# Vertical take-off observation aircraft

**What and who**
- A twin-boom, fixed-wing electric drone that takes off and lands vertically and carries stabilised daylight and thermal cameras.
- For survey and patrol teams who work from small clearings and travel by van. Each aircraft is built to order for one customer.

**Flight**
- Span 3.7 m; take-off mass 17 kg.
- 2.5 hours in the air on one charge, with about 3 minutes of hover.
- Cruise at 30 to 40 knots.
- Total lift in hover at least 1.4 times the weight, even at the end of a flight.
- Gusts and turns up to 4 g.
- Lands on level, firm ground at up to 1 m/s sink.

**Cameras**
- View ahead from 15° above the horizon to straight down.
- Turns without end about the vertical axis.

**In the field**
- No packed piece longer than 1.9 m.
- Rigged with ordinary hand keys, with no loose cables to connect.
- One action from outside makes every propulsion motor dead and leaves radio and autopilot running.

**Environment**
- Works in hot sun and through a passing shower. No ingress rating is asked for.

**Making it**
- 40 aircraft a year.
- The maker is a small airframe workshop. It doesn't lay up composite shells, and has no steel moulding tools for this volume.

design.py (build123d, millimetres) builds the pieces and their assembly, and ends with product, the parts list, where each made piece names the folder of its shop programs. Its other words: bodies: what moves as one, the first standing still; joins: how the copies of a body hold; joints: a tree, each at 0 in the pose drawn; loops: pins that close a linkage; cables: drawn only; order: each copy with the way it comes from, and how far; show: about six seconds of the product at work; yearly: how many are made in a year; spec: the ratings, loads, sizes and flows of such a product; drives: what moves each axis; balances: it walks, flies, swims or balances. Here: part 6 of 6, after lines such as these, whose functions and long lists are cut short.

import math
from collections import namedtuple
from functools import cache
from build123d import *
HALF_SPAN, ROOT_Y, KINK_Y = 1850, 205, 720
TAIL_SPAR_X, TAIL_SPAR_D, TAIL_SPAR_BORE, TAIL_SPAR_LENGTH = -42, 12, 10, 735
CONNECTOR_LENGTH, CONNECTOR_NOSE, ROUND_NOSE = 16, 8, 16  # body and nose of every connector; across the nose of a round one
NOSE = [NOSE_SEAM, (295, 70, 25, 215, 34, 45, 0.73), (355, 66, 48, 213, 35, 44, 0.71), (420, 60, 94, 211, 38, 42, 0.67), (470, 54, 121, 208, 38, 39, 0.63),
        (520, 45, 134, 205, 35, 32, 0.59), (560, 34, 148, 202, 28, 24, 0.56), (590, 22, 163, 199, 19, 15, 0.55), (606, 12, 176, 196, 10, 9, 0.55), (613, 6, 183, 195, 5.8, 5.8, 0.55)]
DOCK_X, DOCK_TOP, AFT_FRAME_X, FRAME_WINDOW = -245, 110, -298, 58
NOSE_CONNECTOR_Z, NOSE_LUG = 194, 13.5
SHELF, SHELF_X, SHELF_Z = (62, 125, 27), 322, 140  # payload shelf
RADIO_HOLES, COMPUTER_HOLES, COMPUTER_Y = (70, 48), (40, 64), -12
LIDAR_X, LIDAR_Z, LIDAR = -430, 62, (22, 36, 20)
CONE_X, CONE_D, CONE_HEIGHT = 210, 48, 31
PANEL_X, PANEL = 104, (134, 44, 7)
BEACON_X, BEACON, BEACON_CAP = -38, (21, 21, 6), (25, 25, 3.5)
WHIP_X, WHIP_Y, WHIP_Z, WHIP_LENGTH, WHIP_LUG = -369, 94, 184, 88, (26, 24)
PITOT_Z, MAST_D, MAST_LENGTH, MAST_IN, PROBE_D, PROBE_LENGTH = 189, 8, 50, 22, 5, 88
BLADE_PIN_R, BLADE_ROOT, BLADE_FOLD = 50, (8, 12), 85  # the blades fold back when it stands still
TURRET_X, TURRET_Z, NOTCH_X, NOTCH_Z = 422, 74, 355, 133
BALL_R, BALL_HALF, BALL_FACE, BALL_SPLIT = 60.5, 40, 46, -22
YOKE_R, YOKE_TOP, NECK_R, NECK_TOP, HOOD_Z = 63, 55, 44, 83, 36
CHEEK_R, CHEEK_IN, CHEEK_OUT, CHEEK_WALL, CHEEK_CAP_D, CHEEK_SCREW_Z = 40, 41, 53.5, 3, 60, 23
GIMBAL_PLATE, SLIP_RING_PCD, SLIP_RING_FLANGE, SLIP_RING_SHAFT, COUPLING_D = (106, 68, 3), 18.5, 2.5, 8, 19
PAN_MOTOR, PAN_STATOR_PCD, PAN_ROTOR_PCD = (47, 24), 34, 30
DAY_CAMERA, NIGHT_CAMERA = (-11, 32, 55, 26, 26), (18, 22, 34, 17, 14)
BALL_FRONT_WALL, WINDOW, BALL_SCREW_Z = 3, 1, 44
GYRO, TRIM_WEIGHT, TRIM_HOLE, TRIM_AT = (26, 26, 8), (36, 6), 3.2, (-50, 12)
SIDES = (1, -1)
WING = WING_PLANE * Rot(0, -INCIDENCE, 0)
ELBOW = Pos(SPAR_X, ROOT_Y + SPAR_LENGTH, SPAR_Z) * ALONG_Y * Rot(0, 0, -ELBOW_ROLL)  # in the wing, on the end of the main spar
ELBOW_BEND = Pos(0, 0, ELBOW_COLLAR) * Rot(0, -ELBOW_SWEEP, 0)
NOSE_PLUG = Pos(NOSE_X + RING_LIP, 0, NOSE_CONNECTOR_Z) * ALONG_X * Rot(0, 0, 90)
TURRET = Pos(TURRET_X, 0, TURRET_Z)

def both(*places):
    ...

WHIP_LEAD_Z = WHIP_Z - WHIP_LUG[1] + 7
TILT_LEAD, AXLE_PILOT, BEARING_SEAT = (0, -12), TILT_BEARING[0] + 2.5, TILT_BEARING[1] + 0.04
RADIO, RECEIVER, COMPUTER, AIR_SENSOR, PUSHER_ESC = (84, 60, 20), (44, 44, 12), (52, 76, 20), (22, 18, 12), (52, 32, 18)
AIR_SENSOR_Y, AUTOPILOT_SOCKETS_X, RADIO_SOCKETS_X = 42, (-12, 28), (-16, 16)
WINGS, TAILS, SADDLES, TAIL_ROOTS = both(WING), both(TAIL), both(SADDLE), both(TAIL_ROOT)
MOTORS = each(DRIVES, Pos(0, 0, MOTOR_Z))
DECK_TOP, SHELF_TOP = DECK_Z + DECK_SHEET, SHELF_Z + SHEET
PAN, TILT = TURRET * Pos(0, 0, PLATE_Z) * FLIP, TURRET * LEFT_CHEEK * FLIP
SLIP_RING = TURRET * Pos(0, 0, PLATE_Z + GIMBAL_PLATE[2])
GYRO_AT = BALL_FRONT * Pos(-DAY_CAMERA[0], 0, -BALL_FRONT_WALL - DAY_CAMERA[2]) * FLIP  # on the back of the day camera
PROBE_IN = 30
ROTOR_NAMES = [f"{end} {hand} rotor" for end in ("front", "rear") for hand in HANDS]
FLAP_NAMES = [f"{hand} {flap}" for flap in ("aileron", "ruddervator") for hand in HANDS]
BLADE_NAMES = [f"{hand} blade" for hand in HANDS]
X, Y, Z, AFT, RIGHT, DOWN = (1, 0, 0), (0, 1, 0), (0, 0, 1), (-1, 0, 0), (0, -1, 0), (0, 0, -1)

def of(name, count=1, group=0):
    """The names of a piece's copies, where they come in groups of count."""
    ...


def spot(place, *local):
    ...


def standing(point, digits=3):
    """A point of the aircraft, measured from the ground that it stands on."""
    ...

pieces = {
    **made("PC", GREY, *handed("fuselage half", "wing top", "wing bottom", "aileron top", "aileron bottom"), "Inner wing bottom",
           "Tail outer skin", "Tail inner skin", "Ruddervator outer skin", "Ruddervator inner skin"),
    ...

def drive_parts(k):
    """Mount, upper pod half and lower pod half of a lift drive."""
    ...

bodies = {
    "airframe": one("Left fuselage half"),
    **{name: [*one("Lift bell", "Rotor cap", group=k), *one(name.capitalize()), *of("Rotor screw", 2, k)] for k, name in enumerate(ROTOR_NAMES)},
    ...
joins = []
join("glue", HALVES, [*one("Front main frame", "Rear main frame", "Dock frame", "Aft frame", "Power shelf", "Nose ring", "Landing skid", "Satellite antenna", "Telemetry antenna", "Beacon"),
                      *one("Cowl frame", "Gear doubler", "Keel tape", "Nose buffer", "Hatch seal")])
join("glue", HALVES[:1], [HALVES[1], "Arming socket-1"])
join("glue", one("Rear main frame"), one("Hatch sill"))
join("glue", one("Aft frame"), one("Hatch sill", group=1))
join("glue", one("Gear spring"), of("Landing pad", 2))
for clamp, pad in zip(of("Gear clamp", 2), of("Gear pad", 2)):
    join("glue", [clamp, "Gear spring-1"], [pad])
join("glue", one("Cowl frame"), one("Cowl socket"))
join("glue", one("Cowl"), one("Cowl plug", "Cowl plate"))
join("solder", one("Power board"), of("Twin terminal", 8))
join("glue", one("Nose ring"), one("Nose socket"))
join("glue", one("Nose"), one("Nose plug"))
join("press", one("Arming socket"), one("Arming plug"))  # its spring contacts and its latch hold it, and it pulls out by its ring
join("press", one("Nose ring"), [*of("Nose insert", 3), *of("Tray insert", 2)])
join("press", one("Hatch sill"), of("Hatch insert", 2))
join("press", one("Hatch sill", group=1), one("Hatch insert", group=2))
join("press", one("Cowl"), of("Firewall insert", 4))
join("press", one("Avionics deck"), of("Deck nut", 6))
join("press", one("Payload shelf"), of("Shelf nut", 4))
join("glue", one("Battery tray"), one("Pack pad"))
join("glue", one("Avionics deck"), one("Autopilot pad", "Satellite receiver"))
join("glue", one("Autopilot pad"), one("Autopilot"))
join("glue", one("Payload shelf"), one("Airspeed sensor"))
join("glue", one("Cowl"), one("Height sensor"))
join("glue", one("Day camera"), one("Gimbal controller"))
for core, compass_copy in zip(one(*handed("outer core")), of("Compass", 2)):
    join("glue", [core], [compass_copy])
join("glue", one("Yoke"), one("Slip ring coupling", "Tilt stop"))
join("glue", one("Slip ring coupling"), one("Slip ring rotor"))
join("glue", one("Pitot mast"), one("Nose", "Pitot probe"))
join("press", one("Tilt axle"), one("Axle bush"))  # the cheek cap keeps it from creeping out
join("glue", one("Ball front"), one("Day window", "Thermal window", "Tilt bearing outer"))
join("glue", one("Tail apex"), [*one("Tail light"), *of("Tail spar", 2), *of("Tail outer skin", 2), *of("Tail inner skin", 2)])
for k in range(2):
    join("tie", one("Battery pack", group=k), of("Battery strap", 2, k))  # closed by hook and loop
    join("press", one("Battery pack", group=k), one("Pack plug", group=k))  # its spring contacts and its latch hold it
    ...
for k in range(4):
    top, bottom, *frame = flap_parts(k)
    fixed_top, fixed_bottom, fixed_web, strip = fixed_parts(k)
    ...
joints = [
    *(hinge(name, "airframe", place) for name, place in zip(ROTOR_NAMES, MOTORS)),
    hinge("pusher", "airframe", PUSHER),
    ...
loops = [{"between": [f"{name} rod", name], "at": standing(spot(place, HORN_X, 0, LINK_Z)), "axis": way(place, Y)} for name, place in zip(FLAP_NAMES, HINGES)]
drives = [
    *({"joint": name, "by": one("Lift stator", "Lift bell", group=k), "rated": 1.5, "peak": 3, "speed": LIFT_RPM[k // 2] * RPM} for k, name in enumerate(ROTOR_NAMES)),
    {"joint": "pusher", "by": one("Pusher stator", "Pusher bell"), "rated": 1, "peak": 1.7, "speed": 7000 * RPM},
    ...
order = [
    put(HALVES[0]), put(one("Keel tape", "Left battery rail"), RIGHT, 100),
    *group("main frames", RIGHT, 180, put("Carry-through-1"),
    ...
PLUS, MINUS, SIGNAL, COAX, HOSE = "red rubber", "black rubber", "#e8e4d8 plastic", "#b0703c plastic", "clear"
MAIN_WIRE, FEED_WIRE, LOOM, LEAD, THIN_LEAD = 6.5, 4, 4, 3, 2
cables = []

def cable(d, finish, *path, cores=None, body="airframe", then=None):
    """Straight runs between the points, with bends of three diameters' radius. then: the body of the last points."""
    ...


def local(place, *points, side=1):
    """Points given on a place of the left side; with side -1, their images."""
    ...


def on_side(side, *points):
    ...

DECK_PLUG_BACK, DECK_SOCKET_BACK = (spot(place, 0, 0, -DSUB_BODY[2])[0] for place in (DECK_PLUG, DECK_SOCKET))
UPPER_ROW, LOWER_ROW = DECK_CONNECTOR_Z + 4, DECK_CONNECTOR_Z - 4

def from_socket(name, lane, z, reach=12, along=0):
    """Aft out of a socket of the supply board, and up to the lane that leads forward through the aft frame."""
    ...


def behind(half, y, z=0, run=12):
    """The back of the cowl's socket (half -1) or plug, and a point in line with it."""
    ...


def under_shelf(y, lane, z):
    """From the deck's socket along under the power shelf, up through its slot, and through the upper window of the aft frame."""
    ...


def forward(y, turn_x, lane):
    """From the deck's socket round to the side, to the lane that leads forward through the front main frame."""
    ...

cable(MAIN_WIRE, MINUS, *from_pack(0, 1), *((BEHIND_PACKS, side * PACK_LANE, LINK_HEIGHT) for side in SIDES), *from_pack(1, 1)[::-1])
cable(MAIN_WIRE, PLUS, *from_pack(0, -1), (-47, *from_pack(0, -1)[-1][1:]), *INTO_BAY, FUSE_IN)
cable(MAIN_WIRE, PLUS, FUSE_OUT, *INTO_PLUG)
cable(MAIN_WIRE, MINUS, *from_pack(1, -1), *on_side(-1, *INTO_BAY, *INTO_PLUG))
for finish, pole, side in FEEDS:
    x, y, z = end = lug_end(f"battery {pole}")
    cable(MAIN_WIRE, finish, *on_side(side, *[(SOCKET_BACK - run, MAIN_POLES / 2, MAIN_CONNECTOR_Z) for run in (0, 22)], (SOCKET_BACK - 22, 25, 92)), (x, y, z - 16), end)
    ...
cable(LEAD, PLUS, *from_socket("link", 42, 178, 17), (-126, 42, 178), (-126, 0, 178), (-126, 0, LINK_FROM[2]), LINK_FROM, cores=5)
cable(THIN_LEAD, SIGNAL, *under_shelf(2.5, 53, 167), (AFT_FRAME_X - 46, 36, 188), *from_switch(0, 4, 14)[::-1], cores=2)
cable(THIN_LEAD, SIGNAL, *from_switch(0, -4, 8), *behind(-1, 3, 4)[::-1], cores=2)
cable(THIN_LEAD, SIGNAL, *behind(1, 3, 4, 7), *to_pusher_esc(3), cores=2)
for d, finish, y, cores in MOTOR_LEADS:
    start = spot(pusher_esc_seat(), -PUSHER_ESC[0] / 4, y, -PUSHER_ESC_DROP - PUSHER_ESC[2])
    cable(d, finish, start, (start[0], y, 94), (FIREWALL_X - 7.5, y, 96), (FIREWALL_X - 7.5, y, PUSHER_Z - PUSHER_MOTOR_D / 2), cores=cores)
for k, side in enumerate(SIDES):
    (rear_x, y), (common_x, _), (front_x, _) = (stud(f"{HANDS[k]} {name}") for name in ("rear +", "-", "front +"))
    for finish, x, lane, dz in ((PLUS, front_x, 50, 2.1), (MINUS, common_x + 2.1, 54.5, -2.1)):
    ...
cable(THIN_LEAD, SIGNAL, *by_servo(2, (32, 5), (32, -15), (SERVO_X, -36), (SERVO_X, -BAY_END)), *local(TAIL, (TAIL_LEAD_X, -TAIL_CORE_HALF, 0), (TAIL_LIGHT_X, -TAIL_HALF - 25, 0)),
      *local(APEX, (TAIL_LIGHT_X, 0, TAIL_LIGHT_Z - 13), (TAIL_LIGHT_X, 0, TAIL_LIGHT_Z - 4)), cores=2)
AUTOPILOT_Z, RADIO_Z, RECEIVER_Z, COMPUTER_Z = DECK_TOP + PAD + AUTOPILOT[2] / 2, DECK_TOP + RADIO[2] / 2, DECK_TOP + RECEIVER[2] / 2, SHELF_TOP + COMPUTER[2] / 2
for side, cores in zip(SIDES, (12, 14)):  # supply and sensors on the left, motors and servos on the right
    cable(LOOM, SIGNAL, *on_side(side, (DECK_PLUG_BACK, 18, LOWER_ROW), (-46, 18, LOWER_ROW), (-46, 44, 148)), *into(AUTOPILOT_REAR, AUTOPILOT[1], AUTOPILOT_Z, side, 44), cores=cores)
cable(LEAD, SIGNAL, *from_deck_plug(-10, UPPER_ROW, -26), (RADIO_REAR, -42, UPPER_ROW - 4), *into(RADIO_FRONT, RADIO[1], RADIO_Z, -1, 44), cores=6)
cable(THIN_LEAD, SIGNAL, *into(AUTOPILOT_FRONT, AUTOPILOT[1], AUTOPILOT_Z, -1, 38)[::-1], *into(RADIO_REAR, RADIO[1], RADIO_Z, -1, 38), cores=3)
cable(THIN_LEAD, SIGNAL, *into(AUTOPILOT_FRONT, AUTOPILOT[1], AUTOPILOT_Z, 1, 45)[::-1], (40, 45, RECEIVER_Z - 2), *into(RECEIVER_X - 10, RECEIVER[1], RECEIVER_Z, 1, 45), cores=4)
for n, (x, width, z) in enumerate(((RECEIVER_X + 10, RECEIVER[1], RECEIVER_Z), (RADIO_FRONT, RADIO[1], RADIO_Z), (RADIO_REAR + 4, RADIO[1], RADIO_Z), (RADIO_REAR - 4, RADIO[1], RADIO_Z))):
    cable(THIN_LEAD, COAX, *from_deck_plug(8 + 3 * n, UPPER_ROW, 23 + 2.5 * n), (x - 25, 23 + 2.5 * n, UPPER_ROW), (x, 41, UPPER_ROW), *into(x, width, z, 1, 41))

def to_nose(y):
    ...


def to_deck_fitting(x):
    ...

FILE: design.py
for name, side, finish, cores in (("autopilot", 1, SIGNAL, 4), ("radio", -1, PLUS, 2)):
    cable(LEAD, finish, *from_socket(name, side * 36, 184), *on_side(side, (-130, 36, 184), (-130, 14, 184), (-130, 14, UPPER_ROW), (DECK_SOCKET_BACK, 14, UPPER_ROW)), cores=cores)
for d, name, lane, z, end in ((LEAD, "payload", -43, 179, [(120, -23, 188), (200, -20, 196), *to_nose(-9)]), (THIN_LEAD, "beacon", -39.5, 173, to_deck_fitting(BEACON_X))):
    cable(d, PLUS, *from_socket(name, lane, z, 12 + 2 * d), (-150, lane, z), (-125, lane, 169.5), (-72, lane, 169.5), (-50, lane + 15, 188), *end, cores=2)
cable(THIN_LEAD, SIGNAL, *under_shelf(-2.5, -53, 167), (AFT_FRAME_X - 48, -18, 178), *behind(-1, -3, -4)[::-1], cores=4)
cable(THIN_LEAD, SIGNAL, *behind(1, -3, -4, 9), (LIDAR_X + 24, -3, LIDAR_Z + 17), (LIDAR_X + LIDAR[0] / 2, -3, LIDAR_Z + 17), cores=4)
for side, (y, x) in zip(SIDES, ((9, CONE_X - 8), (0, PANEL_X))):  # airspeed and GNSS on the left, Ethernet and telemetry on the right
    cable(LEAD, SIGNAL, *forward(side * 18, -107, side * 50), (-30, side * 50, LOWER_ROW), (20, side * 56, 180), (190, side * 50, 184), *to_nose(y), cores=4)
    cable(THIN_LEAD, COAX, *forward(side * 13, -110, side * 54), (-30, side * 54, LOWER_ROW), (20, side * 60, 180), (x - 30, side * 56, 188), *to_deck_fitting(x))
    cable(THIN_LEAD, COAX, *under_shelf(side * 7, side * 56, 163), *on_side(side, (WHIP_X, 51, WHIP_LEAD_Z), (WHIP_X, WHIP_Y, WHIP_LEAD_Z), (WHIP_X, WHIP_Y, WHIP_Z - 8)))

# In the nose and the turret
COMPUTER_BACK, COMPUTER_FRONT = (SHELF_X + end * (COMPUTER[0] / 2 - 3) for end in (-1, 1))
for finish, y, cores, end in ((PLUS, -9, 2, (COMPUTER_BACK, COMPUTER_Y - 12, COMPUTER_Z)), (SIGNAL, 0, 4, (COMPUTER_BACK, COMPUTER_Y + 12, COMPUTER_Z)),
                              (SIGNAL, 9, 4, (SHELF_X - AIR_SENSOR[0] / 2 + 3, AIR_SENSOR_Y, SHELF_TOP + AIR_SENSOR[2] / 2))):
    x = NOSE_PLUG.position.X + CONNECTOR_LENGTH
    cable(LEAD, finish, (x, y, NOSE_CONNECTOR_Z), (x + 10, y, NOSE_CONNECTOR_Z), (x + 10, *end[1:]), end, cores=cores)
for side in SIDES:
    cable(2.4, HOSE, *[(x, y + side * 1.25, z) for x, y, z in ((NOSE[-1][0] + MAST_LENGTH - PROBE_IN, 0, PITOT_Z), (560, 0, PITOT_Z), (500, 13, 193), (366, 13, 193),
                                                              (352, AIR_SENSOR_Y, SHELF_TOP + 6), (SHELF_X + AIR_SENSOR[0] / 2, AIR_SENSOR_Y, SHELF_TOP + 6))])
SLIP_RING_TOP, GYRO_X = SLIP_RING.position.Z + SLIP_RING_FLANGE, GYRO_AT.position.X - GYRO[2] / 2
cable(LEAD, SIGNAL, (COMPUTER_FRONT, COMPUTER_Y + 12, COMPUTER_Z), (360, 0, COMPUTER_Z), (360, 0, SLIP_RING_TOP + 11), (TURRET_X, 0, SLIP_RING_TOP + 11), (TURRET_X, 0, SLIP_RING_TOP), cores=12)
cable(THIN_LEAD, SIGNAL, (COMPUTER_FRONT, COMPUTER_Y - 12, COMPUTER_Z), (358, COMPUTER_Y - 12, COMPUTER_Z), (364, -8, PAN.position.Z - 4), (TURRET_X - PAN_MOTOR[0] / 2, -2, PAN.position.Z - 4), cores=4)
DOWN_THE_YOKE = [(0, 0, NECK_TOP - CHEEK_WALL), (0, 0, 72), (8, 30, 66), (11, 39.5, 52), (11, 48, 44)]
cable(THIN_LEAD, SIGNAL, *local(TURRET, *DOWN_THE_YOKE, (9, 48.5, 20), (0, 48.5, -TILT_LEAD[1]), (0, CHEEK_IN, -TILT_LEAD[1])), cores=4, body="yoke")
cable(THIN_LEAD, SIGNAL, *local(TURRET, *DOWN_THE_YOKE, (12, 50, 22), (8, 52.3, 12), (0, 52.3, 0), (0, 28, 0), (GYRO_X, 22, -4), (GYRO_X, GYRO[1] / 2, -4), side=-1),
      cores=8, body="yoke", then=("ball", 3))
GYRO_TOP, NIGHT_BACK = DAY_CAMERA[0] + GYRO[0] / 2, BALL_FACE - BALL_FRONT_WALL - NIGHT_CAMERA[2]
cable(THIN_LEAD, SIGNAL, *local(TURRET, (GYRO_X, 0, GYRO_TOP), (GYRO_X, 0, NIGHT_CAMERA[0]), (NIGHT_BACK, 0, NIGHT_CAMERA[0])), cores=6, body="ball")
cable(THIN_LEAD, SIGNAL, *local(TURRET, (GYRO_X, -7, GYRO_TOP), (GYRO_X, -7, GYRO_TOP + 10), (GYRO_X + 14, -7, GYRO_TOP + 10), (GYRO_X + 14, -7, DAY_CAMERA[0] + DAY_CAMERA[1] / 2)),
      cores=8, body="ball")


def lift(turns):
    return {name: hand * 360 * turns for name, hand in zip(ROTOR_NAMES, (-1, 1, 1, -1))}


def steer(*angles):
    return dict(zip(FLAP_NAMES, angles))


def fold(angle):
    return dict.fromkeys(BLADE_NAMES, angle)


show = [
    {"move": {**lift(1), **fold(BLADE_FOLD)}, "seconds": 0.5, "steady": True},
    {"move": {**lift(4), "tilt": -90}, "seconds": 1.1, "steady": True},
    {"move": {**lift(7), "pusher": 1080, **fold(0), "tilt": -30, **steer(0, 0, 25, 25)}, "seconds": 1.2, "steady": True},
    {"move": {"pusher": 2520, "pan": 110, **steer(22, -28, -20, 20)}, "seconds": 1.2, "steady": True},
    {"move": {"pusher": 3960, "pan": 0, "tilt": -60, **steer(-28, 22, 20, -20)}, "seconds": 1.2, "steady": True},
    {"move": {"pusher": 5040, "tilt": 0, **steer(0, 0, 0, 0)}, "seconds": 0.9, "steady": True},
]

LIFT_THRUST = 76  # newtons a rotor at full power; it hovers on 47
PANEL_LIFT, PANEL_LIFT_Y, TAIL_LIFT = 170, 1300, 40  # newtons on a wing outboard of its elbow at 4 g, and on each half of the tail
loads = [
    *({"on": drive_parts(k)[0], "newtons": LIFT_THRUST, "way": list(Z), "at": standing(motor.position)} for k, motor in enumerate(MOTORS)),
    *({"on": copy, "newtons": PANEL_LIFT, "way": list(Z), "at": standing(spot(place, 0, 0, PANEL_LIFT_Y - ELBOW.position.Y))}
      for copy, place in zip(of("Outer spar", 2), both(WING * ELBOW * ELBOW_BEND))),
    *({"on": copy, "newtons": TAIL_LIFT, "way": list(DOWN), "at": standing(spot(place, TAIL_SPAR_X, 0, 0))} for copy, place in zip(of("Tail spar", 2), TAILS)),
]

product = {
    "name": "Twin-boom VTOL camera aircraft",
    "yearly": 40,
    "balances": True,
    "pieces": pieces,
    "bodies": bodies,
    "joins": joins,
    "joints": joints,
    "loops": loops,
    "drives": drives,
    "cables": cables,
    "order": order,
    "show": show,
    # The fuselage is ventilated and drained, not sealed, so it has no IP number
    "spec": {"size": [None, 2 * HALF_SPAN, None], "grams": 17000, "volts": 44, "run_hours": 2.5, "loads": loads},
}
